**Hand-over after visit: pedestal tool grinder for lathe tools and drills**

The customer equips training workshops and small tool rooms. Apprentices there grind lathe tools by hand and spoil drills, because nobody shows them how to get two equal lips. He wants one floor-standing double grinder: offhand work at the left wheel, drills at the right. We expect 300 a year. It is a middle-priced machine: solid, nothing fancy.

**Fits to**
- Stock wheels 200 x 25, bore 20, marked 35 m/s, used down to 160
- 400 V, three-phase, 50 Hz
- Plinth 350 wide x 450 deep, M12 floor anchors
- Extraction hose of 32 mm bore at the left wheel
- His water pot, on two M10 screws 78 apart, at the front

**Must do**
- Wheel centres 900 to 1,100 mm above the floor
- Spells of up to 20 minutes, with a 50 N push on the wheel
- Guards to ANSI B7.1; spark gap at most 6 mm down to the worn wheel
- Tool rest within 3 mm of the wheel down to 160, level or tilted up 20 degrees
- Straight-shank drills from 4 to 18 mm: point 118 ± 2 degrees, lip relief 8 to 16, feed readable to 0.1 mm
- Light with the motor off; no restart after a power cut; grit kept out of the wiring
- Eye shield at the drill wheel (goggles are worn anyway)
- Spare wheels kept in the machine, behind a door

**Must stand**
- 200 N on the tool rest, 100 N on any hand lever, 100 N tug on the hose
- 300 N sideways at wheel height
- At most 130 kg, for his goods hoist

We have the usual machine builder's shop for sheet metal, welding, machining and painting. Foundries, forges, moulders, platers and catalogue houses are within reach.

# The design

**What the wheels and the plinth settle**

The wheels fix the speed. A two-pole motor at 2,850 rpm gives π x 0.2 x 47.5 = 29.8 m/s at the rim, under the 35 marked. A four-pole motor would give half that, and a belted spindle would add a second set of bearings and a belt in the grit. So the wheels sit on the motor's own shaft. A 50 N push at a grinding coefficient of about 0.4 drags with 20 N, and 20 x 29.8 is about 600 W. I take a bought 750 W stator and rotor, rated for 30 minutes.

A 300 N push at 1 m height is 300 N·m. At 130 kg, a free-standing foot would have to be about 470 mm wide to resist it, and the plinth is 350. So the anchors do the work. The foot is 275 x 370, folded from 6 mm plate, with anchors 232 apart across. The far pair stands 253 mm from the tipping edge: 300 / 0.253 = 1.2 kN, or 0.6 kN each with the machine's weight ignored. A tube under each hole takes the bolt's tightening force straight to the floor, so the plate isn't bent.

For the column I weigh cast iron against sheet. Its sides measure 928 mm round and 868 mm high. In 8 mm iron that is 46 kg, in 4 mm steel 25 kg. I estimate the whole machine at 117 kg with the sheet column, so iron would bring it to 138 and miss the hoist. The column becomes two folded halves, welded. A shelf divides it into a cupboard below and a wiring room above. The door opening is 226 high, so a 200 wheel passes on edge.

**Spindle and guards**

The shaft is C45 with ground seats for two 6205 bearings, double-sealed. A wave washer takes up the end play. The wheels sit between 70 mm flanges; a third of 200 is 67. Each inner flange is squared by a shoulder: 10 kN from the nut on about 150 mm² is 67 MPa. A relief beside the shoulder lets the flange lie flat. The left nut has a left-hand thread, so both tighten in use. The inner flanges slide on over drive pins and come off without a puller.

Housing, end bells, guards and covers are sand-cast iron. At a few hundred a year patterns pay, and a casting gives hub, rim and screw bosses in one piece. Casting asks for draft, so the guard rim starts at 12.5 mm and is still 9.6 at its mouth; back and cover are 8. The guards sit on the bell noses, kept from turning by set screws and bent-rod stays. A folded tongue in each guard turns in on its screw as the wheel wears. With a new wheel the gaps are 2.7 mm left and 2.2 right. The left guard takes a threaded spout for the hose; the right drops its grit into a tray.

The tool rest slides 30 mm under one M8 bolt and tilts on one M10. A pin in a wide hole stops it at level and at 23 degrees up. That doesn't protect a rest set close at 20 degrees: if its bolt slackens, the edge comes about 6 mm nearer on the way down to level, into the wheel. So an M6 wing screw in the table's leg locks it: at 20 degrees it is turned in, and its end goes 5 mm into a hole in the slide. For level it is backed off flush with the leg, and stays in its thread.

**Grinding a drill twice the same**

The simplest drill jig swings the drill against the side of the wheel. These are straight wheels, meant for the rim, so that is out. I put the drill in a V whose holder swings on a nearly horizontal spindle, parallel to the wheel's axis in plan. The V lies at 57.5 degrees to the spindle, which rises 5 degrees, and that sets the lip along the rim. The point passes a few millimetres from the swing axis, so the flank falls away behind the lip. A larger drill needs more offset: the crank shifts 0.9 mm for each millimetre of diameter, within ±10.

The feed could push the drill along the V, but then the second lip would start from a different place. Instead the whole head moves on a dovetail slide, and the drill stays against its shank stop and lip rest. The user notes the dial, turns the drill half round and grinds to the same reading. The M12 x 1.5 screw has a handwheel with 30 ticks, so one tick is 0.05 mm. The slide travels 45 mm; the wheel's wear uses 20 of it.

An iron arm on the column carries this. A jack screw sets its height along a key, and two M10 screws clamp it. With the bar drawn right out the post stands 402 mm from the arm's seat. I allow 300 N there: 121 N·m over the 110 mm from the screws to the arm's lower edge is 1.1 kN on the pair.

A hand on the swing lever reaches about 470 mm from the post's axis, so 100 N makes 47 N·m. In the post's 20 mm stub that is 47,000 / 785 = 60 MPa. The lever, 11.9 mm at the holder's mouth, sees 100 x 197 / 165 = 119 MPa. Its shank is plain, bedded in retaining compound and cross-pinned, so no thread sits where the bending is greatest.

Holder, saddle and arm are cast and milled. Spindle, post, bar and crank are C45 bar. Jaw, shank stop, lip rest and end plate are laser-cut. Round steel parts are turned, most from free-cutting bar.

**Electrics and light**

The bought cam switch has overload and no-volt release. A 24 V transformer, connected ahead of it, feeds the lamp through its own button. The screws for water pot and arm end in blind welded bosses, the cable enters by a gland, and the service opening has a gasketed cover.

**Putting it together**

The pedestal is welded and painted, then the door is hung. The motor is built as a unit and screwed down from inside the column, then wired. Guards, wheels, covers and stays follow, then shield and rest, then arm, slide and head. The service cover is shut last but for the plug and the bulb, which screws in from below the shade.

**Check against the brief**

- Wheels and supply: met, 20 mm arbor, 400 V three-phase motor.
- Wheel height: met, 1,000 mm.
- Rim speed, 20-minute spells and 50 N push: met, 29.8 m/s, 30 minutes, 750 W.
- Plinth and anchors: met, 275 x 370, M12.
- 300 N sideways: met at the anchors, 0.6 kN each.
- Mass: estimated 117 kg; weigh the first one.
- Guards: walls open. They are drawn at 9.6 and 8 mm, the standard asks for 9.5 and 8, and sand castings scatter by more than that; rims, backs and covers must be thickened before patterns are made. The openings are 96 and 110 degrees. They rely on the standard's wider allowance, 125 degrees, for work that meets the wheel below the spindle.
- Spark gap: met, 2.7 and 2.2 mm, reset as the wheel wears: each tongue's edge swings 27 mm about a screw at most 97 from the axis, so it reaches a 160 wheel.
- Tool rest: met level, missed at 20 degrees on a 160 wheel. Tilted 20 degrees, a table 63 mm deep would stop 88.8 mm from the axis, and 3 mm would hold only down to about 172. So the table is 70 deep and reaches 7 mm further toward the wheel: 88.8 - 7 = 81.8, which would leave 1.8 mm at a 160 wheel, and 2.6 at the upper edge, where the tool lies. But 2 mm before the slot's end the leg meets the guard's lower lip, and 3.6 mm remain: the leg's wheel side must be cut back 4 mm below the tilt bolt. Level, it can come to √(68² + 34²) = 76 mm from the axis, so it can be set close to any wheel down to 160. Level and drawn right back, it still clears a new wheel by √(98² + 34²) - 100 = 3.7 mm.
- 200 N on the rest: met. At its outer end the bracket screws see 1.3 kN each and the slide bolt 0.5 kN; the tilt bolt's friction, 22 kN x 0.15 x about 10 mm = 33 N·m, holds the tilt against 11.
- Drill sizes: met, 3 to 20 mm.
- Point and relief: estimated at 118 and 11 to 13 degrees; to be tested on ground drills.
- Feed: met, 0.05 mm.
- Lever load: 119 MPa in the swing lever, 109 in the clamp lever and 60 in the post are fine against a yield of 300 or more; the swivel peg's thin seat, which can see 2.4 kN, is to be worked out before release and tested. Hose tug: met, about 12 MPa in the spout's neck.
- Lamp, no restart, shield, hose, pot and spare wheels: met by a feed ahead of the switch, no-volt release, hinged pane, 32 mm spout, M10 threads 78 apart and the 226 mm door opening.
- Grit in the wiring: to be tested. Metal dust in a 400 V switch can give a shock or start a fire, so the switch is bought to IP54, with a foam gasket under its plate; that may cost more.
- Cost: not costed.

Some weak spots stay open. The swivel is limited to 35 degrees with the 118 setting on its stop, so no sharper point can be ground. The rest hangs on a single clamp bolt and needs a second one or a key. The swivel peg has only 2 mm of iron on either side; the socket must be widened. With its clamp eased, the head can be lifted out, so it needs a catch. The stator and rotor seats have no shoulders. The end bell may show a little shrinkage in its lightly loaded band. On the first machine I will check the felt seals' squeeze, the fits of both pegs, the small knob's thread and the hand's room at the bracket screws.

design.py (build123d, millimetres) builds the pieces and their assembly, and ends with product, the parts list, where each made piece names the folder of its shop programs. Its other words: bodies: what moves as one, the first standing still; joins: how the copies of a body hold; joints: a tree, each at 0 in the pose drawn; stops: copies that meet at the end of a range; couples: gears, screws, belts and cables; followers: pushed along until they touch; cables: drawn only; order: each copy with the way it comes from, and how far; show: about six seconds of the product at work; stands: false if it is held, hung or bolted down; mounted: what a wall, door or bench holds; carries: the load of its use; yearly: how many are made in a year; spec: the ratings, loads, sizes and flows of such a product. Part 1 of 4:

FILE: design.py
"""Pedestal tool grinder with a drill sharpening arm and a lamp."""
from math import cos, degrees, radians, sin, sqrt, tan

from build123d import *


# Pedestal, welded from sheet
FOOT_W, FOOT_D, FOOT_H = 275, 370, 40
ANCHOR_D, ANCHOR_X, ANCHOR_Y = 14, 232, 312  # for M12 floor anchors
SPACER_D = 30  # tubes that carry the anchors' pull to the floor
PLATE, PLATE_R = 6, 8  # heavy sheet and its bend radius
WALL, WALL_R = 4, 4  # column
THIN, THIN_R = 2, 2  # door, covers and small brackets
COLUMN_W, COLUMN_H = 204, 908
COLUMN_D = 260
SIDE, FRONT = COLUMN_W / 2, -COLUMN_D / 2
EAR_X, EAR_Z, EAR_L, EAR_LEAN = 52, 912, 52, 40
CRADLE_R = 76  # cut in the column's sides under the bells
SHELF_Z = 470  # shuts the cupboard off from the wiring
HATCH_W, HATCH_H, HATCH_R, HATCH_Z, HATCH_LAP = 130, 290, 10, 685, 16  # service opening
HATCH_LID = HATCH_W + 2 * HATCH_LAP, HATCH_H + 2 * HATCH_LAP, 6
POT_PITCH, POT_Z = 78, 661  # holes for a water pot's M10 screws
WELD_BOSS = 22, 28, 17  # across, long, thread; blind, so that nothing gets in to the wiring
GASKET_T, GASKET_FITTED = 3, 2
DOOR_W, DOOR_H, DOOR_Z, DOOR_DEEP, DOOR_BEVEL = 144, 222, 325, 14, 45  # flat face; depth inside
DOOR_Y = FRONT - DOOR_DEEP - THIN
HINGE_D, HINGE_L, HINGE_PITCH = 12, 60, 136
LATCH_X, LATCH_Z, LATCH_D, LATCH_FLATS, LATCH_REACH, TONGUE_T = -60, 335, 10, 8, 36, 3
RAMP_AT, RAMP_ANGLE, LATCH_PIN, LATCH_PIN_R, LATCH_TURN = 20, 20, (3, 10), 9, 90  # lead-in and stop
LATCH_PIN_IN = LATCH_PIN[1] - THIN + 0.2
WING_D, WING_T, WING_H, WING_BASE, WING_FOOT = 32, 7, 20, 4, 24
WAVE, LATCH_WAVE = 0.7, 0.9  # gaps of fitted wave washers, DIN 137 A
LATCH_L = DOOR_DEEP + THIN + WALL + 0.1  # the tongue draws the door up to the wall
LATCH_END, SLEEVE_D, SLEEVE_BORE = 0.3 - LATCH_L - TONGUE_T, 16, 11
NAME_SIZE, NAME_Z, TAG_SIZE, TAG_Z, TAG_T, TAG_INSET = (110, 30), 400, (72, 28), 352, 1, 5
SWITCH_Z, SWITCH_PLATE, SWITCH_T, SWITCH_PITCH, SWITCH_BODY, SWITCH_DEEP = 795, 100, 5, 78, 58, 54
DIAL_D, SWITCH_OFF, SWITCH_THROW = 72, 30, 60

# Motor and wheels; lengths count from the middle of the shaft
AXLE_Z, MOTOR_R, MOTOR_END, MOTOR_FOOT, MOTOR_FOOT_W = 1000, 80, 46, 100, 92
MOTOR_PAD = MOTOR_R + 1
RIB_R, RIB_AT, RIB_ANGLE = 9.5, 79, 40
STATOR_D, STATOR_L, ROTOR_D, ROTOR_BORE, AIR_GAP = 135, 60, 70, 32, 0.4
LEAD_X, LEAD_D = 36, 11  # way down for the motor leads
SPIGOT_L, BAND_END, DOME_END, NECK_R, NECK_RING, NECK_END = 4, 62, 161, 40, 8, 178
NOSE_D, NOSE_END, FELT_D, FELT_L = 56, 199, 42, 8
BEARING_D, BEARING_BORE, BEARING_L, BEARING_END, PRELOAD_L = 52, 25, 15, 170, 2  # 6205
WHEEL_D, WHEEL_W, WHEEL_X, ARBOR_D, BLOTTER_T = 200, 25, 223, 20, 0.5
FLANGE_D, FLANGE_T, FLANGE_RIM, FLANGE_HUB, FLANGE_RECESS = 70, 10, 6, 36, 52
WHEEL_IN, WHEEL_OUT = WHEEL_X - WHEEL_W / 2 - BLOTTER_T, WHEEL_X + WHEEL_W / 2 + BLOTTER_T
DRIVE_PIN, DRIVE_R = (4, 10), 12  # turns each inner flange; the bearings pass over it
SHAFT_END, SHAFT_D, SHAFT_NECK, WHEEL_NUT = 264, 30, 24.5, 16
SHOULDER, RELIEF_D, RELIEF_W = WHEEL_IN - FLANGE_T, 19.4, 2  # the relief lets the inner flange lie flat on the shoulder
SPOT_D = 14  # seat for a screw's head on a casting
TIGHT, PLAY = 0.03, 0.04  # on the shaft of a press fit that has a shoulder, and of a running fit
ROTOR_TIGHT, STATOR_TIGHT, BUSH_TIGHT = 0.05, 0.1, 0.04
DRAFT, STOCK = 1.5, 2  # of castings

# Guards: radius, and the opening's upper and lower edge in degrees above the front
GUARDS = {"left": (130, 58, -38), "right": (123, 45, -65)}
GUARD_BACK, GUARD_FLOOR, GUARD_END, RIM_T, HUB_D, THROAT_R = 192, 200, 256, 12.5, 78, 72  # ANSI B7.1: sides 8, rim 9.5 at its thinnest
COVER_T, CUP_D, CUP_H, COVER_ANGLES, BOSS_R = 8, 96, 23, (105, 180, 280), 8
GUARD_MID = (GUARD_FLOOR + GUARD_END) / 2
SPOUT_ANGLE, SPOUT_PAD, SPOUT_L, SPOUT_D, SPOUT_BORE = 245, 142, 66, 32, 19
SPOUT_IN, SPOUT_COLLAR, SPOUT_Z, SPOUT_M, SPOUT_PITCH = 18, 40, 234, 25, 1.5
SPARK_T, SPARK_TAB, SPARK_W, SPARK_SPANS = 5, (-12, 7), 42, {"left": (-24, 8), "right": (-8, 24)}
SPARK_PIVOTS = {"left": (76, 97, -22), "right": (116, 90.5, 5)}  # angle, radius and lean of the tongues
HOOD_FROM, HOOD_TO, HOOD_SCREW, HOOD_W, HOOD_GAP = 30, 76, 62, 54, 4
STAY_D, STAY_Y, STAY_LOW, STAY_HIGH, STAY_SLOPE, STAY_R, STAY_FLAT = 10, 68, 768, 922, 35, 15, 20
TRAY_X, TRAY_Y, TRAY_Z, TRAY_LIP, TRAY_T, TRAY_HOLES = 292, (-85, 45), 815, 9, 3, (14, 903)
SHIELD_Y, SHIELD_Z, SHIELD_LEAN, KNUCKLE = -36, 1130, -35, ((-12, 0), (-8, 19), (-8, 14))
KNUCKLE_H = KNUCKLE[2][1] - KNUCKLE[2][0]
STALK_Y, PANE_SIZE, PANE_AT, PANE_OFF, FRAME_W, FRAME_T = 12, (88, 86), (-20, 98), 10, 10, 3

# Tool rest
REST_X, REST_Y, REST_Z, REST_T = (-260, -182), (-165, -95), 966, 12
LEG_D, LEG_Z, TILT_Z, UPRIGHT_W = 30, 892, 938, 22
BRACKET_Y, BRACKET_Z, SHOE_X, SHOE_Y, SHOE_T = (-125, -80), (873, 908), -138, -91, 10
BRACKET_UNDERSIDE = (REST_X[1] + 2, BRACKET_Z[0] + 15), (-SIDE - 8, BRACKET_Z[0])
REST_BOLT, REST_TRAVEL = (-150, -102), (-3, 27)
TILT, TILT_PIN, TILT_PIN_R, TILT_ROOM, TILT_DEEP = 23, (5, 16), 20, 13, 5  # a pin in a wide hole stops the table at level
TILT_LOCKED, TILT_LOCK, TILT_LOCK_L, TILT_LOCK_ROOM = 20, (-9, -8), 35, (6.2, 7)  # a wing screw in the leg enters the slide at this tilt

# Lamp
SHADE_D, SHADE_H, CAP_D, CAP_H, SHADE_T, SHADE_AT, SHADE_LEAN = 194, 72, 66, 150, 1, (19, 0, 1310), 4.5
GOOSE_D, GOOSE_FOOT, GOOSE_ENTRY, SOCKET_TOP = 13, (21, 108), 130, 113

# Drill attachment: arm and slide
CORNER_X, CORNER_Z, CORNER_BACK = 71, (666, 825), 48
ARM_X, ARM_Z, ARM_L, ARM_W, ARM_ROOT, ARM_TIP, ARM_KINK = SIDE + PLATE, 760, 206, 120, 86, 52, 185
ARM_FLANGE, ARM_BEAD, ARM_BOLT, ARM_RISE = (27, 90, 44), 141, 175, 8
ARM_EAR, ARM_RIB, ARM_KEY, ARM_KEY_Z = 18, 28, (14, 9, 56), 724  # clamping ears and guide key
JACK_X, JACK_Z, JACK_D, JACK_M, JACK_THREAD = 121, 568, 24, 16, 36
BAR_X, BAR_W, BAR_H, BAR_Z, REACH = (150, 486), 40, 32, 736, 64
CHANNEL_X, CHANNEL_W = 60, BAR_W + 0.1  # guides the bar; it starts in a pocket
POST_X, POST_Y, WAY_Z = 446, -100, 754  # the slide's sizes count from the post's axis and the ways
BASE_W, BASE_Y, DOVE_W, DOVE_H, DOVE_ANGLE, GIB_T = 80, (-43, 130), 54, 12, 60, 6
SADDLE_W, SADDLE_Y, SADDLE_H = 88, (-72, 148), 28
SOCKET_D, SOCKET_H, SOCKET_FLOOR, LUG_X, LUG_W, LUG_Z, CLAMP_X = 48, 92, 32, 42, 26, 60, 32
SLIT_W, SLIT_D, SLIT_X = 2, 125, 64
FEED_M, FEED_PITCH, FEED_Z, FEED, FEED_L, JOURNAL_D = 12, 1.5, -6, (-20, 25), 72, 10
END_T, HANDWHEEL_D, HANDWHEEL_L, HANDWHEEL_HUB, TICKS = 8, 82, 26, 18, 30
POST_D, POST_STUB, POST_FOOT, COLLAR_D, COLLAR_H = 30, 20, 42, 50, 24
STUB_L, STUB_PIN = 14, 7.5  # the head's pin lies 1.5 diameters from the stub's end
PEG_D, PEG_R, PEG_IN, PEG_ROOM, SWIVEL = 5, 19.5, 12, 5, (-25, 10)

# Drill attachment: head, along the swing spindle from the post's axis
HEAD_Z, HEAD_YAW, HEAD_RISE = 992, -SWIVEL[0], 5
HEAD_A, HEAD_CORNERS, HEAD_BOSS, HEAD_NOSE, HEAD_ENDS, HEAD_SEAT = 55, 68, 48, 32, (-50, -40, 46), 25
BUSH_D, SPINDLE_D, BUSH_L = 24, 18, 18
SPINDLE_BIG, SPINDLE_FLATS, RING_D, RING_END, RING_HUB, HUB_END = 25, 18, 64, 76, 40, 90
STOP_D, STOP_R, STOP_IN, STOP_ROOM, SWING = 6, 18, 11, 6, 50
CRANK_AT, CRANK_T, CRANK_H, CRANK_X, CRANK_SLOT = -160, 40, 36, (-58, 68), 54
CRANK_HOLES, KNURL_D, KNURL_L, OFFSET = ((38, -10), (38, 4)), 26, 12, 10  # offset 0 suits a 10 mm drill; 0.9 more for each mm
BELLOWS_D, BELLOWS_FOLDS = 58, 6
HOLDER_AT, HOLDER_HANG = -283, 22
LIP_ANGLE, VEE_ANGLE, VEE_Z = 59, 57.5, -8.5  # with the head's rise the V grinds a point of 118
LIP_Y, LIP_T, LIP_SLOPE, LIP_TIP = 5, 1.5, 52, 6  # each drill's corner is set flush with the lip rest, on its sloping edge
HOLDER_Y, HOLDER_AXIS, HOLDER_FACE, HOLDER_BACK, HOLDER_R = (-90, LIP_Y - LIP_T), (5, -8), 16, -46, (46, 54, 30)
NOSE_BACK, CHIN_ANGLE = 6, 51  # the holder stays behind the swing's axis, and is undercut to pass the wheel
FORK_T, FORK_Y, FORK_Z = 14, (-26, 25), (-46, 20)  # the holder's seat on the crank
DRILL_D, DRILL_L, FLUTE_L, DRILL_TIP = 10, 89, 43, LIP_Y + 3
DRILL_Z = VEE_Z + DRILL_D / sqrt(2)
JAW_Z, JAW_T, JAW_X, JAW_Y, JAW_TOE, JAW_FLOOR = DRILL_Z + DRILL_D / 2, 15, (-3, 38), (-65, -24), 26, VEE_Z + 1.5
RIDGE_X, RIDGE_Z = 11, VEE_Z + 8.5  # keeps the V's flank under the jaw, high enough for a 20 mm drill
JAW_GROOVE_X, JAW_GROOVE_H = (-JAW_X[0], RIDGE_X + 2), 6  # passes over the ridge, down to a 3 mm drill
CLAMP_AT, CLAMP_HUB, CLAMP_L, GUIDE_AT, GUIDE_PIN = (26, -54), (22, 34), 34, (22, -36), (12, 55)
CLIP_D, CLIP_GROOVE, CLIP_T, CLIP_AT, CLIP_ROOM = 16, 8, 1, -0.3, (18, 3)  # DIN 6799
LEVER_D, LEVER_L, LEVER_IN, LEVER_AT, HANDLE_D, HANDLE_L, HANDLE_ANGLE, HANDLE_RISE = 12, 180, 24, (22, -15), 12, 34, -62, 20
LEVER_PIN, LEVER_PIN_IN = (4, 40), 16  # keeps the lever in the holder, 2 diameters from the end of its shank
STOP_T, STOP_ROD, STOP_GAP = 12, 55, 0.5
STOP_TRAVEL = LEVER_L - STOP_T - STOP_GAP

PITCH = {3: 0.5, 4: 0.7, 5: 0.8, 6: 1, 8: 1.25, 10: 1.5, 12: 1.75, 16: 2}
CLEAR = {3: 3.4, 4: 4.5, 5: 5.5, 6: 6.6, 8: 9, 10: 11, 12: 13.5}
LOCK = {4: (7.6, 0.9), 5: (9.2, 1.2), 6: (11.8, 1.6), 8: (14.8, 2)}  # spring washers DIN 127 B: across, thick
SPANNER = {5: 8, 6: 10, 8: 13, 10: 16, 12: 18, 16: 24}
X, Y, Z = Vector(1, 0, 0), Vector(0, 1, 0), Vector(0, 0, 1)
CUT = Mode.SUBTRACT


def at(point, outward=Z):
    """The seat of a screw or the mouth of a hole; its z points out of the work."""
    return Plane(point, z_dir=outward).location


def polar(r, angle):
    return r * cos(radians(angle)), r * sin(radians(angle))


def lifted(seats, height):
    return [seat * Pos(0, 0, height) for seat in seats]


def on(frame, seats, height=0):
    return [frame * seat for seat in lifted(seats, height)]


# Frames. Round pieces are built along z.
RIGHT = Plane((0, 0, AXLE_Z), x_dir=Y, z_dir=X).location
LEFT = Plane((0, 0, AXLE_Z), x_dir=-Y, z_dir=-X).location
ENDS = LEFT, RIGHT
TOP_Z = AXLE_Z - MOTOR_FOOT
SHELF = Pos(0, 0, SHELF_Z)
DOOR = Plane((0, DOOR_Y, DOOR_Z), x_dir=X, z_dir=-Y).location
LATCH = DOOR * Pos(LATCH_X, LATCH_Z - DOOR_Z)
SWITCH = Plane((0, FRONT - GASKET_FITTED, SWITCH_Z), x_dir=X, z_dir=-Y).location
HATCH = Plane((0, -FRONT, HATCH_Z), x_dir=-X, z_dir=Y).location
SHIELD = Pos(GUARD_BACK, SHIELD_Y, SHIELD_Z) * Rot(SHIELD_LEAN, 0, 0)
STALK = Pos(KNUCKLE[0][0] / 2, STALK_Y, KNUCKLE[2][1])  # in the knuckle; half a turn brings the pane over the wheel
BUTTON = at((-SIDE, -95, 845), -X)  # for the lamp
PANE = Plane((PANE_AT[0], PANE_OFF, PANE_AT[1]), x_dir=X, z_dir=-Y).location
SHADE = Pos(SHADE_AT) * Rot(0, -SHADE_LEAN, 0)
ARM, JACK = Pos(ARM_X, 0, ARM_Z), Pos(SIDE, 0, JACK_Z)
SLIDE = Pos(POST_X, POST_Y, WAY_Z)
FEED_SCREW = Plane((0, SADDLE_Y[0], FEED_Z), x_dir=Z, z_dir=-Y).location
HEAD = Pos(POST_X, POST_Y, HEAD_Z) * Rot(0, 0, HEAD_YAW) * Rot(0, -HEAD_RISE, 0) * Plane.YZ.location
HOLDER = Pos(0, 0, HOLDER_AT) * Rot(0, 0, -HOLDER_HANG) * Rot(0, -90, 0) * Rot(0, 0, VEE_ANGLE - 90)  # in the head
CLAMP, GUIDE = Pos(*CLAMP_AT, JAW_Z) * Rot(0, 0, HANDLE_ANGLE), Pos(*GUIDE_AT, JAW_Z)  # in the holder, under the jaw
HANDLE = Pos(0, 0, JAW_T + CLAMP_HUB[1] - 13) * Rot(0, -HANDLE_RISE, 0) * at((CLAMP_HUB[0] / 2 - 2, 0, 0), X)  # in the clamp screw
LEVER = at((LEVER_AT[0], HOLDER_Y[0], LEVER_AT[1]), -Y)  # in the holder
SHANK_STOP = Plane((0, HOLDER_Y[0] - STOP_GAP, 0), x_dir=X, z_dir=-Y).location
LIP_REST = Plane((0, HOLDER_Y[1], VEE_Z), x_dir=X, z_dir=Y).location * Rot(0, 0, -LIP_SLOPE)  # x runs up its edge
MOTOR_TAG = Plane((0, MOTOR_PAD, 0), x_dir=Z, z_dir=Y).location
SPOUT = Rot(0, 0, SPOUT_ANGLE) * Pos(SPOUT_PAD, 0, GUARD_FLOOR) * Rot(0, -DRAFT, 0) * at((0, 0, SPOUT_Z - GUARD_FLOOR), X)
SPARKS = {side: Rot(0, 0, angle) * Pos(r, 0, GUARD_FLOOR) * Rot(0, 0, lean) for side, (angle, r, lean) in SPARK_PIVOTS.items()}
HOOD_R = GUARDS["right"][0] - (GUARD_MID - GUARD_FLOOR) * tan(radians(DRAFT))
HOOD = Rot(0, 0, 180 - HOOD_SCREW) * Pos(HOOD_R, 0, GUARD_MID) * Rot(0, -DRAFT, 0)

# Seats of screws and pins, each in the frame of the piece that it belongs to
ANCHOR_SEATS = lifted(GridLocations(ANCHOR_X, ANCHOR_Y, 2, 2).locations, FOOT_H)
STAYS = [(-1, -STAY_Y), (-1, STAY_Y), (1, STAY_Y)]
STAY_FEET = [at((s * SIDE, y, STAY_LOW), s * X) for s, y in STAYS]
STAY_HEADS = [at((s * GUARD_BACK, y, STAY_HIGH), -s * X) for s, y in STAYS]
LUG_SEAT, RIM_SEAT = at((SHIELD_Y, SHIELD_Z - AXLE_Z, GUARD_FLOOR)), HOOD * at((0, 0, 0), X)
TRAY_SEATS = [at((GUARD_BACK, s * TRAY_HOLES[0], TRAY_HOLES[1]), -X) for s in (-1, 1)]
SWITCH_SEATS = GridLocations(SWITCH_PITCH, SWITCH_PITCH, 2, 2).locations
HATCH_SEATS = GridLocations(HATCH_W + HATCH_LAP, HATCH_H / 2, 2, 3).locations
NAME_SEATS = GridLocations(NAME_SIZE[0] - 2 * TAG_INSET, 1, 2, 1).locations
TAG_SEATS = GridLocations(TAG_SIZE[0] - 2 * TAG_INSET, 1, 2, 1).locations
NAME_AT, TAG_AT = Pos(0, NAME_Z - DOOR_Z), Pos(0, TAG_Z - DOOR_Z)
PANE_SEATS = GridLocations(PANE_SIZE[0] - FRAME_W, PANE_SIZE[1] - FRAME_W, 2, 2).locations
MOTOR_SEATS = [at((x, y, TOP_Z), -Z) for x in (-22, 22) for y in (-32, 32)]
RIBS = [polar(RIB_AT, a) for a in (RIB_ANGLE, 180 - RIB_ANGLE, 180 + RIB_ANGLE, -RIB_ANGLE)]
TIE_SEATS = [at((*p, s * MOTOR_END), s * Z) for s in (-1, 1) for p in RIBS]
LEAD_SEAT = at((0, -MOTOR_FOOT, LEAD_X), -Y)
BELL_SEATS = [at((*p, BAND_END)) for p in RIBS]
HUB_SEATS = [at((*polar((NOSE_D - PLAY) / 2, a), NECK_END + 8), (*polar(1, a), 0)) for a in (180, 270)]
GLAND_SEAT = at((40, -FRONT, 868), Y)
TRANSFORMER_SEATS, TRANSFORMER_FOOT = [Pos(x, 0) for x in (-36, 36)], 3
EARTH_SEATS = [Plane((WALL - SIDE, y, 700), x_dir=Z, z_dir=X).location for y in (90, 25)]  # for the supply and for the motor
MOTOR_EARTH = Plane((-34, 0, TOP_Z), x_dir=X, z_dir=-Z).location
STATOR_SEAT = at(((STATOR_D + STATOR_TIGHT) / 2, 0, 15), X)
ENTRY_SEAT = at((0, CAP_D / 2, GOOSE_ENTRY), Y)
BRACKET_SEATS = [at((-SIDE, y, 885), X) for y in (-112, -92)]
CORNER_SEATS = [at((86, FRONT, z), -Y) for z in (698, 793)]
ARM_SEATS = [at((ARM_X, y, ARM_Z + 24), X) for y in (-31, 31)]
POT_SEATS = [at((s * POT_PITCH / 2, FRONT, POT_Z), -Y) for s in (-1, 1)]
DRIVE_SEATS = [at((DRIVE_R, 0, s * (WHEEL_IN - FLANGE_T / 2)), X) for s in (-1, 1)]
LATCH_PIN_SEAT = at((LATCH_PIN_R, 0, 0), -Z)
JACK_SEATS = [at((SIDE, y, JACK_Z - 28), -X) for y in (-18, 18)]
BASE_SEATS = [at((POST_X + x, 0, BAR_Z), -Z) for x in (-14, 14)]
NUT_SEAT, SLIT_SEAT = at((0, BASE_Y[0], FEED_Z), -Y), at((SLIT_X, SLIT_W / 2, SOCKET_H + 4), Y)
PEG_SEAT, SWING_PEG_SEAT = at((-PEG_R, 0, SOCKET_H)), at((0, STOP_R, HEAD_ENDS[2]))
END_SEATS = [at((x, SADDLE_Y[0], 18), -Y) for x in (-34, 34)]
GIB_SEATS = [at((-SADDLE_W / 2, y, DOVE_H / 2), -X) for y in (-20, 45, 110)]
GIB_TIP = 16.5  # depth of the gib screws' tips
CLAMP_SEAT = at((CLAMP_X, -LUG_W / 2 + 2, (LUG_Z + SOCKET_H) / 2), -Y)
UP = Vector(0, cos(radians(HEAD_RISE)), sin(radians(HEAD_RISE)))  # the post's axis in the head
POST_SEAT, OIL_SEAT = at(-UP * HEAD_SEAT, -UP), at((-HEAD_A / 2, 0, 0), -X)
HEAD_PIN, HEAD_PIN_L = at(X * HEAD_A / 2 - UP * (HEAD_SEAT - STUB_L + STUB_PIN), X), 45
RING_PIN = at((0, RING_HUB / 2, (RING_END + HUB_END) / 2), Y)
COLLAR_PIN = at((COLLAR_D / 2, 0, SOCKET_H + 15), X)
CRANK_SEATS = [at((x, y, CRANK_AT)) for x, y in CRANK_HOLES]
LEVER_PIN_SEAT = at((LEVER_AT[0], HOLDER_Y[0] + LEVER_PIN_IN, HOLDER_BACK), -Z)
LIP_SEAT = Pos(23, 14)
STOP_SEAT = at((LEVER_AT[0] + 14, LEVER_AT[1], STOP_T / 2), X)
ROD_SEAT = Pos(0, VEE_Z + 3.8, STOP_T)  # in the shank stop, in line with the root of the V

TILT_SEAT = at((REST_X[1], REST_Y[0] + LEG_D / 2, TILT_Z), X)
TILT_AXIS = Pos(TILT_SEAT.position)
TILT_PIN_SEAT = TILT_AXIS * at((0, 0, -TILT_PIN_R), X)
TILT_HOLE = TILT_AXIS * Rot(TILT / 2, 0, 0) * at((0, 0, -TILT_PIN_R * cos(radians(TILT / 2))), -X)
TILT_LOCK_SEAT = TILT_AXIS * at((-LEG_D, *TILT_LOCK), -X)  # on the leg's outer face
TILT_LOCK_HOLE = TILT_AXIS * Rot(TILT_LOCKED, 0, 0) * at((0, *TILT_LOCK), -X)
HINGE_X = DOOR_W / 2 + DOOR_DEEP + THIN_R * tan(radians(DOOR_BEVEL / 2)) + (HINGE_D / 2 + THIN) * sqrt(2) - HINGE_D / 2
HINGES = [Pos(HINGE_X, FRONT - HINGE_D / 2, DOOR_Z + s * HINGE_PITCH / 2) for s in (-1, 1)]

# Features, added to or cut from the part being built
def block(x, y, z, mode=Mode.ADD):
    with Locations((min(x), min(y), min(z))):
        Box(abs(x[1] - x[0]), abs(y[1] - y[0]), abs(z[1] - z[0]), align=Align.MIN, mode=mode)


def rod(d, z0, z1, mode=Mode.ADD):
    with Locations((0, 0, (z0 + z1) / 2)):
        Cylinder(d / 2, abs(z1 - z0), mode=mode)


def turned(*corners, mode=Mode.ADD):
    """A section of (radius, z) corners, revolved about z."""
    add(Solid.revolve(Face(Wire.make_polygon([(r, 0, z) for r, z in corners])), 360, Axis.Z), mode=mode)


def thread(m, root, tip, pitch=None):
    """A threaded end with a relief at its shoulder and a chamfer at its tip."""
    p, way = pitch or PITCH[m], 1 if tip > root else -1
    core, start = m / 2 - 0.75 * p, root + way * max(2 * p, 2)
    turned((0, root), (core, root), (core, start), (m / 2, start), (m / 2, tip - way * 0.75 * p), (core, tip), (0, tip))


def holes(seats, d, depth, above=0):
    with Locations(*seats):
        rod(d, above, -depth, CUT)


def blind(seats, d, depth):
    """Holes that end in the drill's point."""
    with Locations(*seats):
        turned((0, 0), (d / 2, 0), (d / 2, -depth), (0, -depth - 0.3 * d), mode=CUT)


def tapped(seats, m, depth, above=0, pitch=None):
    """Blind threads, drilled three pitches deeper."""
    p = pitch or PITCH[m]
    core, floor = (m - p) / 2, -depth - 3 * p
    with Locations(*seats):
        turned((0, above), (m / 2, above), (m / 2, -depth), (core, -depth), (core, floor), (0, floor - 0.6 * core), mode=CUT)


def flange(root, span, angle, corners, t, r):
    """A bend and its leg. The root plane lies on the inner face, x toward the edge and z the way it folds."""
    axis = Axis((0, 0, r), -Y)
    section = Face(Wire.make_polygon([(0, span[0], 0), (0, span[1], 0), (0, span[1], -t), (0, span[0], -t)]))
    leg = Solid.extrude(Face(Wire.make_polygon(corners)), -t * Z).rotate(axis, angle)
    add([root.location * Solid.revolve(section, angle, axis), root.location * leg])


def strip(length, span):
    return [(0, span[0]), (length, span[0]), (length, span[1]), (0, span[1])]


def rims(part, z):
    """The round edges at one height."""
    return part.edges().filter_by(GeomType.CIRCLE).filter_by_position(Axis.Z, z - 0.01, z + 0.01).sort_by(SortBy.RADIUS)


def peg_track(r, start, sweep):
    """The middle of a slot in which a peg has room for the sweep and no more."""
    slack = degrees(SLOT_PLAY / 2 / r)
    return Edge.make_circle(r, start_angle=start + slack, end_angle=start + sweep - slack)


SLOT_PLAY = 0.5
SWIVEL_TRACK, SWING_TRACK = peg_track(PEG_R, 180 - SWIVEL[1], SWIVEL[1] - SWIVEL[0]), peg_track(STOP_R, 90, SWING)
LATCH_TRACK = peg_track(LATCH_PIN_R, 0, LATCH_TURN)


# ---------------------------------------------------------------- pedestal
def make_foot():
    flat, span = FOOT_D / 2 - PLATE - PLATE_R, (-FOOT_W / 2, FOOT_W / 2)
    with BuildPart() as foot:
        block(span, (-flat, flat), (FOOT_H - PLATE, FOOT_H))
        for s in (-1, 1):
            root = Plane((0, s * flat, FOOT_H - PLATE), x_dir=s * Y, z_dir=-Z)
            flange(root, span, 90, strip(FOOT_H - PLATE - PLATE_R, span), PLATE, PLATE_R)
        holes(ANCHOR_SEATS, ANCHOR_D, PLATE)
    return foot.part


def make_foot_end():
    with BuildPart() as end:
        with BuildSketch() as outline:
            Rectangle(FOOT_D - 2 * PLATE, FOOT_H - PLATE, align=(Align.CENTER, Align.MIN))
            fillet(outline.vertices().group_by(Axis.Y)[-1], PLATE_R)
        extrude(amount=PLATE)
    return end.part


def make_anchor_spacer():
    return make_ring(SPACER_D, ANCHOR_D, PLATE - FOOT_H, 0)


def column_half():
    """A channel whose two ears lean in toward the motor."""
    flat, leg, inner = SIDE - WALL - WALL_R, -FRONT - WALL - WALL_R, FRONT + WALL
    cheek = EAR_Z + (EAR_L - 2) * cos(radians(EAR_LEAN))
    slope = EAR_Z + WALL_R * (1 / tan(radians(EAR_LEAN)) + tan(radians(EAR_LEAN / 2))) - 1
    run = (cheek - slope) * tan(radians(EAR_LEAN))
    with BuildPart() as half:
        block((-flat, flat), (FRONT, inner), (FOOT_H, COLUMN_H))
        for s in (-1, 1):
            block((s * EAR_X, s * flat), (FRONT, inner), (COLUMN_H, EAR_Z))
            ear = [(0, EAR_X), (EAR_L, EAR_X), (EAR_L, SIDE), (3, SIDE), (0, flat)]
            flange(Plane((0, inner, EAR_Z), x_dir=Z, z_dir=Y), (s * EAR_X, s * flat), EAR_LEAN, [(u, s * v) for u, v in ear], WALL, WALL_R)
            side = [(0, FOOT_H), (leg, FOOT_H), (leg, cheek), (run + 1, cheek), (1, slope), (0, COLUMN_H)]
            flange(Plane((s * flat, inner, 0), x_dir=s * X, z_dir=Y), (-s * FOOT_H, -s * COLUMN_H), 90, [(u, -s * v) for u, v in side], WALL, WALL_R)
        with Locations(RIGHT):
            Cylinder(CRADLE_R, 2 * COLUMN_W, mode=CUT)
    return half.part


def side_holes():
    """Holes in the column's sides; each half takes those that fall on it."""
    holes(STAY_FEET, CLEAR[6], WALL)
    holes(BRACKET_SEATS + JACK_SEATS, CLEAR[8], 0, WALL)
    holes(ARM_SEATS, CLEAR[10], PLATE + WALL)


def make_column_front():
    with BuildPart() as column:
        add(column_half())
        with BuildSketch(Plane.XZ.offset(-FRONT)):
            with Locations((0, DOOR_Z)):
                RectangleRounded(DOOR_W + 8, DOOR_H + 4, 8)
            with Locations((0, SWITCH_Z)):
                RectangleRounded(SWITCH_BODY + 4, SWITCH_BODY + 4, 4)
        extrude(amount=-WALL, mode=CUT)
        holes(POT_SEATS, CLEAR[10], WALL)
        holes([BUTTON], 16.2, WALL)
        holes(on(SWITCH, SWITCH_SEATS, -GASKET_FITTED) + CORNER_SEATS, 4, WALL)
        side_holes()
    return column.part


def make_column_back():
    with BuildPart() as column:
        add(column_half(), rotation=(0, 0, 180))
        with BuildSketch(Plane(HATCH)):
            RectangleRounded(HATCH_W, HATCH_H, HATCH_R)
        extrude(amount=-WALL, mode=CUT)
        holes(on(HATCH, HATCH_SEATS) + EARTH_SEATS, 4, WALL)
        holes([GLAND_SEAT], 20, WALL)  # M20 x 1.5
        side_holes()
    return column.part


def make_weld_boss():
    d, length, depth = WELD_BOSS
    with BuildPart() as boss:
        rod(d, 0, -length)
        tapped([Pos()], 10, depth)
    return boss.part


DECK = RectangleRounded(COLUMN_W - 2 * WALL, COLUMN_D - 2 * WALL, WALL_R + 1)  # shelf and top plate


def make_shelf():
    with BuildPart() as shelf:
        extrude(DECK, -WALL)
        holes(TRANSFORMER_SEATS, 4, WALL)
    return shelf.part


def make_top_plate():
    with BuildPart() as top:
        extrude(DECK, -PLATE)
        holes([Pos(seat.position.X, seat.position.Y) for seat in MOTOR_SEATS], CLEAR[8], PLATE)
        holes([Pos(LEAD_X, 0)], LEAD_D + 2, PLATE)
        holes([Pos(GOOSE_FOOT)], 10, PLATE)  # M10 x 1
        with BuildSketch():  # room for the motor's earth lug
            with Locations((MOTOR_EARTH.position.X + 15, 0)):
                SlotOverall(46, 14)
        extrude(amount=-PLATE, mode=CUT)
    return top.part


def make_service_cover():
    with BuildPart() as cover:
        with BuildSketch():
            RectangleRounded(*HATCH_LID)
        extrude(amount=THIN)
        holes(HATCH_SEATS, CLEAR[4], 0, THIN)
    return cover.part


def make_gasket():
    with BuildPart() as gasket:
        with BuildSketch():
            RectangleRounded(*HATCH_LID)
            RectangleRounded(HATCH_W, HATCH_H, HATCH_R, mode=CUT)
        extrude(amount=GASKET_T)
        holes(HATCH_SEATS, CLEAR[4], 0, GASKET_T)
    return gasket.part


def make_switch_gasket():
    with BuildPart() as gasket:
        with BuildSketch():
            RectangleRounded(SWITCH_PLATE, SWITCH_PLATE, 5)
            RectangleRounded(SWITCH_BODY + 4, SWITCH_BODY + 4, 4, mode=CUT)
        extrude(amount=GASKET_T)
        holes(SWITCH_SEATS, CLEAR[4], 0, GASKET_T)
    return gasket.part


def make_door():
    leg = (DOOR_DEEP - THIN_R * (1 - cos(radians(DOOR_BEVEL)))) / sin(radians(DOOR_BEVEL))
    relief = 2
    with BuildPart() as door:
        with BuildSketch():
            Rectangle(DOOR_W, DOOR_H)
            with GridLocations(DOOR_W, DOOR_H, 2, 2):
                Circle(relief, mode=CUT)
        extrude(amount=-THIN)
        for way, out, half in ((X, DOOR_W, DOOR_H), (-X, DOOR_W, DOOR_H), (Y, DOOR_H, DOOR_W), (-Y, DOOR_H, DOOR_W)):
            mitre = [(0, half / 2 - relief), (1, half / 2 + 1.8), (leg, half / 2 + DOOR_DEEP + 0.5)]
            corners = mitre + [(u, -v) for u, v in reversed(mitre)]
            flange(Plane(way * out / 2 - THIN * Z, x_dir=way, z_dir=-Z), (-mitre[0][1], mitre[0][1]), DOOR_BEVEL, corners, THIN, THIN_R)
        with BuildSketch(Pos(LATCH_X, LATCH_Z - DOOR_Z)):
            Circle((LATCH_D + 0.3) / 2)
            SlotArc(LATCH_TRACK, LATCH_PIN[0] + SLOT_PLAY)
        extrude(amount=-THIN, mode=CUT)
        holes(on(NAME_AT, NAME_SEATS) + on(TAG_AT, TAG_SEATS), 3.1, THIN)
    return door.part


def make_latch_knob():
    with BuildPart() as knob:
        rod(WING_D, WING_BASE + 1, WING_H)
        chamfer(rims(knob, WING_H), 4)
        rod(WING_FOOT, 0, WING_BASE + 1)
        rod(LATCH_D, 0, LATCH_END)
        for s in (-1, 1):
            block((-WING_D, WING_D), (s * WING_T / 2, s * WING_D), (WING_BASE, WING_H), CUT)
            block((-WING_D, WING_D), (s * LATCH_FLATS / 2, s * WING_D), (LATCH_END, -LATCH_L), CUT)
        tapped([at((0, 0, LATCH_END), -Z)], 5, 9)
        blind([LATCH_PIN_SEAT], LATCH_PIN[0], LATCH_PIN_IN)
    return knob.part


def make_latch_sleeve():
    with BuildPart() as sleeve:
        rod(SLEEVE_D, -THIN - LATCH_WAVE, -LATCH_L)
        rod(SLEEVE_BORE, 0, -LATCH_L, CUT)
    return sleeve.part


def make_latch_tongue():
    span, tip = (-LATCH_D, LATCH_D), LATCH_REACH - RAMP_AT - TONGUE_T
    with BuildPart() as tongue:
        with BuildSketch():
            Circle(LATCH_D)
            Rectangle(RAMP_AT, 2 * LATCH_D, align=(Align.MAX, Align.CENTER))
            with BuildSketch(mode=CUT):
                Circle(LATCH_D / 2 + 0.1)
                Rectangle(2 * LATCH_D, LATCH_FLATS + 0.2, mode=Mode.INTERSECT)
        extrude(amount=-TONGUE_T)
        ramp = [(0, span[0]), (tip - 4, span[0]), (tip, span[0] + 4), (tip, span[1] - 4), (tip - 4, span[1]), (0, span[1])]
        flange(Plane((-RAMP_AT, 0, -TONGUE_T), x_dir=-X, z_dir=-Z), span, RAMP_ANGLE, ramp, TONGUE_T, TONGUE_T)
    return tongue.part


def make_name_plate():
    with BuildPart() as plate:
        with BuildSketch():
            SlotOverall(*NAME_SIZE)
        extrude(amount=TAG_T)
        holes(NAME_SEATS, CLEAR[3], 0, TAG_T)
    return plate.part


def make_rating_plate():
    with BuildPart() as plate:
        with BuildSketch():
            RectangleRounded(*TAG_SIZE, 2)
        extrude(amount=TAG_T)
        holes(TAG_SEATS, CLEAR[3], 0, TAG_T)
    return plate.part


# ---------------------------------------------------------------- motor
def housing_casting(stock):
    with BuildPart() as casting:
        with BuildSketch() as outline:
            Circle(MOTOR_R + 0.5)
            with Locations(*RIBS):
                Circle(RIB_R + 1)
            Rectangle(MOTOR_FOOT_W, MOTOR_FOOT + stock + 1, align=(Align.CENTER, Align.MAX))
            Rectangle(TAG_SIZE[1] + 4, MOTOR_PAD + stock + 1, align=(Align.CENTER, Align.MIN))
            fillet([v for v in outline.vertices() if abs(Vector(v).length - MOTOR_R - 0.5) < 0.1 and abs(v.Y) > 1], 3)
        extrude(amount=MOTOR_END + stock, taper=1)
        mirror(about=Plane.XY)
    return casting.part


def make_motor_housing():
    with BuildPart() as housing:
        add(housing_casting(STOCK))
        block((-2 * MOTOR_R, 2 * MOTOR_R), (-MOTOR_FOOT, MOTOR_PAD), (-MOTOR_END, MOTOR_END), Mode.INTERSECT)
        rod(STATOR_D, -MOTOR_END, MOTOR_END, CUT)
        chamfer([e for e in housing.edges().filter_by(GeomType.CIRCLE) if e.radius == STATOR_D / 2], 0.5)
        tapped(TIE_SEATS, 6, 17)
        tapped(on(RIGHT.inverse(), MOTOR_SEATS), 8, 17)
        tapped(on(MOTOR_TAG, TAG_SEATS), 3, 6)
        tapped(on(RIGHT.inverse(), [MOTOR_EARTH]), 4, 7)
        holes([STATOR_SEAT], 8, 1, MOTOR_R / 4)
        holes([LEAD_SEAT], LEAD_D, MOTOR_FOOT / 2)
    return housing.part


def bell_casting(stock):
    mouth = MOTOR_END - SPIGOT_L - stock
    with BuildPart() as casting:
        with BuildSketch(Plane.XY.offset(mouth)):
            Circle(MOTOR_R + 0.5)
            with Locations(*RIBS):
                Circle(RIB_R + 0.5)
        extrude(amount=BAND_END - mouth, taper=DRAFT)
        with BuildSketch(Plane.XZ):
            with BuildLine():
                dome = ThreePointArc((MOTOR_R - 2.5, BAND_END), (63.5, 120), (NECK_R + 3, DOME_END))
                ring = [(NECK_R + 1, DOME_END), (NECK_R + 0.8, DOME_END + NECK_RING), (NECK_R - 1.5, DOME_END + NECK_RING)]
                Polyline(dome @ 1, *ring, (NECK_R - 2, NECK_END + stock), (NOSE_D / 2 + stock + 1, NECK_END + stock),
                         (NOSE_D / 2 + stock, NOSE_END + stock), (0, NOSE_END + stock), (0, BAND_END), dome @ 0)
            make_face()
        revolve(axis=Axis.Z)
        fillet(rims(casting, NECK_END + stock)[0], 2.5)
    return casting.part


def bell_hollow(stock):
    mouth, seat = MOTOR_END - SPIGOT_L - stock, BEARING_END - BEARING_L - 7
    with BuildPart() as hollow:
        with BuildSketch(Plane.XZ):
            with BuildLine():
                wall = ThreePointArc((62, BAND_END + 10), (55, 115), (36, seat))
                Polyline(wall @ 1, (BEARING_D / 2 - stock, seat), (BEARING_D / 2 - stock - 0.5, BEARING_END - stock), (FELT_D / 2 - stock, BEARING_END - stock),
                         (FELT_D / 2 - stock - 1, NOSE_END + stock), (0, NOSE_END + stock), (0, mouth), (63, mouth), wall @ 0)
            make_face()
        revolve(axis=Axis.Z)
        fillet(rims(hollow, seat) + rims(hollow, BEARING_END - stock)[-1:], 3)
    return hollow.part


def make_end_bell():
    with BuildPart() as bell:
        add(bell_casting(STOCK))
        add(bell_hollow(STOCK), mode=CUT)
        spigot, nose, big = (STATOR_D - 0.1) / 2, (NOSE_D - PLAY) / 2, 2 * MOTOR_R
        turned((0, MOTOR_END - SPIGOT_L), (spigot - 0.5, MOTOR_END - SPIGOT_L), (spigot, MOTOR_END - SPIGOT_L + 0.5), (spigot, MOTOR_END), (big, MOTOR_END),
               (big, NECK_END), (nose, NECK_END), (nose, NOSE_END - 1), (nose - 1, NOSE_END), (0, NOSE_END), mode=Mode.INTERSECT)
        rod(BEARING_D, BAND_END, BEARING_END, CUT)
        rod(FELT_D, BEARING_END, NOSE_END, CUT)
        holes(BELL_SEATS, CLEAR[6], BAND_END - MOTOR_END)
        holes(BELL_SEATS, SPOT_D, 0, DOME_END)  # room for the screw heads
    return bell.part


ROTOR_SEAT, DRIVE_SLOT = STATOR_L / 2 + 5, DRIVE_PIN[0] + 0.2
BEARING_SEATS = BEARING_END - BEARING_L - PRELOAD_L, BEARING_END - BEARING_L  # left, right


def make_shaft():
    with BuildPart() as shaft:
        rod(ROTOR_BORE + ROTOR_TIGHT, -ROTOR_SEAT, ROTOR_SEAT)
        rod(SHAFT_D, -BEARING_SEATS[0], BEARING_SEATS[1])
        for s, seat in zip((-1, 1), BEARING_SEATS):
            for d, z0, z1 in ((SHAFT_NECK, seat, SHOULDER), (BEARING_BORE + 0.01, seat + 2, seat + BEARING_L),
                              (RELIEF_D, SHOULDER, SHOULDER + RELIEF_W), (ARBOR_D - PLAY, SHOULDER + RELIEF_W, WHEEL_OUT + FLANGE_T - 2)):
                rod(d, s * z0, s * z1)
            thread(WHEEL_NUT, s * (WHEEL_OUT + FLANGE_T - 2), s * SHAFT_END, 1.5)  # the left one is left-handed
        blind(DRIVE_SEATS, *DRIVE_PIN)
    return shaft.part


def make_flange():
    with BuildPart() as disc:
        turned((ARBOR_D / 2, 1.5), (FLANGE_RECESS / 2, 1.5), (FLANGE_RECESS / 2, 0), (FLANGE_D / 2 - 0.5, 0), (FLANGE_D / 2, 0.5),
               (FLANGE_D / 2, FLANGE_RIM), (FLANGE_HUB / 2, FLANGE_T), (ARBOR_D / 2, FLANGE_T))
        block((0, DRIVE_R + 0.5), (-DRIVE_SLOT / 2, DRIVE_SLOT / 2), (0, FLANGE_T), CUT)
    return disc.part


# ---------------------------------------------------------------- guards, built with their opening toward +x
def handed(part, side):
    return part if side == "left" else part.mirror(Plane.YZ)


def opening(side, inner):
    r, top, bottom = GUARDS[side]
    Polygon((0, 0), polar(2 * r, bottom), polar(2 * r, 0), polar(2 * r, top), align=None, mode=CUT)
    if inner:
        Circle(inner)


def cover_seats(side, z):
    return [at((*polar(GUARDS[side][0] - BOSS_R - 1, a if side == "left" else 180 - a), z)) for a in COVER_ANGLES]

def guard_casting(side, stock):
    r, depth, back = GUARDS[side][0], GUARD_END + stock - GUARD_FLOOR, GUARD_FLOOR - GUARD_BACK
    floor = Plane.XY.offset(GUARD_FLOOR)
    with BuildPart() as casting:
        with BuildSketch(floor):
            Circle(r)
            opening(side, THROAT_R)
        extrude(amount=back, dir=-Z, taper=DRAFT)
        with BuildSketch(floor):
            Circle(r)
            Circle(r - RIM_T, mode=CUT)
            opening(side, 0)
        extrude(amount=depth, dir=Z, taper=DRAFT)
        fillet([e for e in rims(casting, GUARD_FLOOR) if abs(e.radius - r + RIM_T) < 0.1], 3)
        with BuildSketch(floor):
            with Locations(*[polar(r - BOSS_R - 1, a) for a in COVER_ANGLES]):
                Circle(BOSS_R)
        extrude(amount=depth, dir=Z, taper=DRAFT)
        with BuildSketch(floor) as pad:
            if side == "left":  # takes the spout
                with Locations(Rot(0, 0, SPOUT_ANGLE) * Pos(SPOUT_PAD, 0)):
                    Rectangle(SPOUT_PAD - r + 6, 46, align=(Align.MAX, Align.CENTER))
            else:  # carries the eye shield
                SlotCenterPoint((-SHIELD_Y, SHIELD_Z - AXLE_Z - 15), (-SHIELD_Y, SHIELD_Z - AXLE_Z), 26)
        extrude(pad.sketch, back, dir=-Z, taper=DRAFT)
        if side == "left":
            extrude(pad.sketch, depth, dir=Z, taper=DRAFT)
        turned((0, NECK_END + 1), (HUB_D / 2 - 0.5, NECK_END + 1), (HUB_D / 2, GUARD_BACK - 3), (HUB_D / 2 + 3, GUARD_BACK), (0, GUARD_BACK))
        turned((0, NECK_END), (NOSE_D / 2 - stock, NECK_END), (NOSE_D / 2 - stock - 1, GUARD_FLOOR), (0, GUARD_FLOOR), mode=CUT)
    return handed(casting.part, side)

def guard(side):
    with BuildPart() as shell:
        add(guard_casting(side, STOCK))
        split(bisect_by=Plane.XY.offset(GUARD_END), keep=Keep.BOTTOM)
        rod(NOSE_D, NECK_END, GUARD_FLOOR, CUT)
        tapped(cover_seats(side, GUARD_END), 6, 14)
        holes(hub_seats(side), 8, 2, HUB_D / 2)
        holes(back_seats(side), 6, GUARD_FLOOR - GUARD_BACK)
        holes([SPARKS[side]], CLEAR[5], GUARD_FLOOR - GUARD_BACK)
    return shell.part


def back_seats(side):
    return on(LEFT.inverse(), STAY_HEADS[:2]) if side == "left" else on(RIGHT.inverse(), STAY_HEADS[2:] + TRAY_SEATS)


def hub_seats(side):
    return [Rot(0, 0, 0 if side == "left" else 90) * seat for seat in HUB_SEATS]


def make_left_guard():
    with BuildPart() as shell:
        add(guard("left"))
        holes([SPOUT], SPOUT_M, SPOUT_PAD - WHEEL_D / 2)
    return shell.part


def make_right_guard():
    with BuildPart() as shell:
        add(guard("right"))
        holes([LUG_SEAT], CLEAR[8], GUARD_FLOOR - GUARD_BACK)
        holes([RIM_SEAT], 6, 2 * RIM_T, 1)
    return shell.part


def cover_hollow():  # room for the wheel nut
    top, r = GUARD_END + CUP_H - COVER_T, CUP_D / 2 - COVER_T
    with BuildPart() as hollow:
        turned((0, GUARD_END), (r, GUARD_END), (r - 3, top), (0, top))
        fillet(rims(hollow, top), 3)
    return hollow.part


def cover_casting(side):
    top, r = GUARD_END + CUP_H, CUP_D / 2
    with BuildPart() as casting:
        with BuildSketch(Plane.XY.offset(GUARD_END)):
            Circle(GUARDS[side][0] - 1.5)
            opening(side, THROAT_R)
        extrude(amount=COVER_T, dir=Z, taper=3)
        turned((0, GUARD_END), (r + 1, GUARD_END), (r - 3, top), (0, top))
        fillet(rims(casting, top), 7)
        fillet([e for e in rims(casting, GUARD_END + COVER_T) if e.radius < r + 2], 3)
    return handed(casting.part, side)


def cover(side):
    with BuildPart() as lid:
        add(cover_casting(side))
        add(cover_hollow(), mode=CUT)
        holes(cover_seats(side, GUARD_END), CLEAR[6], 0, COVER_T)
    return lid.part


def make_left_cover():
    return cover("left")


def make_right_cover():
    return cover("right")


def make_spout():
    with BuildPart() as spout:
        turned((0, 0), (SPOUT_COLLAR / 2, 0), (SPOUT_COLLAR / 2, 3), (SPOUT_D / 2, 22), (SPOUT_D / 2, SPOUT_L - 2), (SPOUT_D / 2 - 2, SPOUT_L), (0, SPOUT_L))
        thread(SPOUT_M, 0, -SPOUT_IN, SPOUT_PITCH)
        rod(SPOUT_BORE, -SPOUT_IN, SPOUT_L, CUT)
    return spout.part


def spark_tongue(side):
    """A flap that is turned in on its screw as the wheel wears; its heel stays at the guard's rim, with room for the casting's scatter."""
    t, span = SPARK_T, SPARK_SPANS[side]
    with BuildPart() as tongue:
        block(SPARK_TAB, span, (0, t))
        flange(Plane.XY.offset(t).shift_origin((SPARK_TAB[1], 0, t)), span, 90, strip(SPARK_W, span), t, t)
        holes([Pos()], 5, 0, t)
    return tongue.part


def make_left_tongue():
    return spark_tongue("left")


def make_right_tongue():
    return spark_tongue("right")


HOOD_IN, HOOD_ARC, HOOD_FLAT, HOOD_TAIL, HOOD_SLOT = HOOD_R + 0.5, HOOD_TO - HOOD_FROM - 3, 4, 3, 12
HOOD_LIP, HOOD_TURN = HOOD_IN - WHEEL_D / 2 - HOOD_GAP - THIN_R, HOOD_SCREW - HOOD_FROM - 3
HOOD_FRONT = Pos(-HOOD_IN, 0) * Rot(0, 0, HOOD_TURN) * Pos(HOOD_IN, 0)


def make_spark_hood():
    span = -HOOD_W / 2, HOOD_W / 2
    with BuildPart() as hood:
        with Locations(HOOD_FRONT):
            block((0, THIN), (0, HOOD_FLAT), span)
        flange(Plane(HOOD_FRONT * Plane((0, 0, 0), x_dir=-Y, z_dir=-X).location), span, HOOD_ARC, strip(HOOD_TAIL, span), THIN, HOOD_IN)
        flange(Plane(HOOD_FRONT * Plane((0, HOOD_FLAT, 0), x_dir=Y, z_dir=-X).location), span, 90, strip(HOOD_LIP, span), THIN, THIN_R)
        with BuildSketch(Plane.YZ.offset(-THIN)):
            SlotCenterToCenter(HOOD_SLOT, CLEAR[6])
        extrude(amount=3 * THIN, mode=CUT)
    return hood.part


STAY_T, STAY_W = 0.4 * STAY_D, 1.96 * STAY_D
STAY_SPAN, STAY_END = GUARD_BACK - SIDE - STAY_D, STAY_FLAT / 2
STAY_TURN = 90 - STAY_SLOPE
STAY_MIDDLE = (STAY_SPAN - 2 * STAY_R * (1 - cos(radians(STAY_TURN)))) / sin(radians(STAY_TURN))
STAY_LEG = (STAY_HIGH - STAY_LOW - STAY_MIDDLE * cos(radians(STAY_TURN))) / 2 - STAY_R * sin(radians(STAY_TURN))


def make_stay():
    """Rod with its ends hammered flat; the lower hole is the origin."""
    x, round_at = STAY_D / 2, STAY_END + 1.2 * STAY_D
    with BuildPart() as stay:
        with BuildLine(Plane.XZ):
            low = Line((x, round_at), (x, STAY_LEG))
            bend = JernArc(low @ 1, low % 1, STAY_R, -STAY_TURN)
            middle = Line(bend @ 1, bend @ 1 + (bend % 1) * STAY_MIDDLE)
            back = JernArc(middle @ 1, middle % 1, STAY_R, STAY_TURN)
            Line(back @ 1, back @ 1 + (back % 1) * (STAY_LEG - round_at))
        with BuildSketch(Plane((x, 0, round_at))):
            Circle(STAY_D / 2)
        sweep()
        for end in (Location(), Pos(STAY_SPAN + STAY_D, 0, STAY_HIGH - STAY_LOW) * Rot(0, 180, 0)):
            with BuildSketch(Plane(end * Pos(STAY_T / 2, 0, STAY_END))) as flat:
                SlotOverall(STAY_W, STAY_T, rotation=90)
            with BuildSketch(Plane(end * Pos(x, 0, round_at))):
                Circle(STAY_D / 2)
            loft()
            extrude(flat.sketch, -STAY_FLAT)
            holes([end * at((0, 0, 0), -X)], CLEAR[6], STAY_T)
    return stay.part


def make_grit_tray():
    t = TRAY_T
    x, y, z, bend = (GUARD_BACK + t, TRAY_X - 2 * t), (TRAY_Y[0] + 2 * t, TRAY_Y[1] - 2 * t), TRAY_Z + t, (t, t)
    half, mid = (y[1] - y[0]) / 2 - 1, (y[0] + y[1]) / 2
    with BuildPart() as tray:
        block(x, y, (TRAY_Z, z))
        for s, edge in zip((-1, 1), y):
            span = (1 - (x[1] - x[0]) / 2, (x[1] - x[0]) / 2 - 1)
            flange(Plane((sum(x) / 2, edge, z), x_dir=s * Y, z_dir=Z), span, 90, strip(TRAY_LIP, span), *bend)
        flange(Plane((x[1], mid, z), x_dir=X, z_dir=Z), (-half, half), 90, strip(TRAY_LIP, (-half, half)), *bend)
        top, wide = TRAY_HOLES[1] + 10 - z - t, TRAY_HOLES[0] + 10
        hanger = [(0, -y[1] + 1), (TRAY_LIP, -y[1] + 1), (TRAY_LIP, -wide), (top, -wide), (top, wide), (TRAY_LIP, wide), (TRAY_LIP, -y[0] - 1), (0, -y[0] - 1)]
        flange(Plane((x[0], 0, z), x_dir=-X, z_dir=Z), (-y[1] + 1, -y[0] - 1), 90, hanger, *bend)
        holes(TRAY_SEATS, CLEAR[6], 0, t)
    return tray.part


def make_shield_knuckle():
    with BuildPart() as knuckle:
        block(*KNUCKLE)
        holes([at((0, 0, 0), X)], 8.2, -KNUCKLE[0][0])
        holes([STALK], 5.2, KNUCKLE_H)
    return knuckle.part


def make_shield_frame():
    t, (x, z), eye = FRAME_T, PANE_AT, 7
    sill = z - PANE_SIZE[1] / 2
    with BuildPart() as frame:
        with BuildSketch(Plane.XZ.offset(-PANE_OFF - t)):
            Polygon((-eye, 2 * t), (eye, 2 * t), (eye, 16), (x + 9, sill - 20), (x + 12, sill), (x - 10, sill), (x - 8, sill - 10), (x, sill - 22), (-eye, 16), align=None)
            with Locations(PANE_AT):
                RectangleRounded(*PANE_SIZE, 2)
                RectangleRounded(PANE_SIZE[0] - 2 * FRAME_W, PANE_SIZE[1] - 2 * FRAME_W, 5, mode=CUT)
        extrude(amount=t)
        flange(Plane((0, PANE_OFF, 2 * t), x_dir=-Z, z_dir=-Y), (-eye, eye), 90, strip(PANE_OFF - t + eye, (-eye, eye)), t, t)
        holes([Pos()], 5.3, 0, t)
        holes(on(PANE, PANE_SEATS), 3, t)
    return frame.part


def make_shield_pane():
    with BuildPart() as pane:
        with BuildSketch():
            RectangleRounded(*PANE_SIZE, 2)
        extrude(amount=THIN)
        holes(PANE_SEATS, CLEAR[3], 0, THIN)
    return pane.part


# ---------------------------------------------------------------- tool rest
def make_rest_bracket():
    with BuildPart() as bracket:
        with BuildSketch(Plane.XZ.offset(-BRACKET_Y[1])):
            Polygon(*BRACKET_UNDERSIDE, (-SIDE, BRACKET_Z[0]), (-SIDE, BRACKET_Z[1]), (REST_X[1] + 2, BRACKET_Z[1]), align=None)
        extrude(amount=BRACKET_Y[1] - BRACKET_Y[0])
        tapped(BRACKET_SEATS, 8, 15)
        tapped([at((*REST_BOLT, BRACKET_Z[1]))], 8, 16)
    return bracket.part
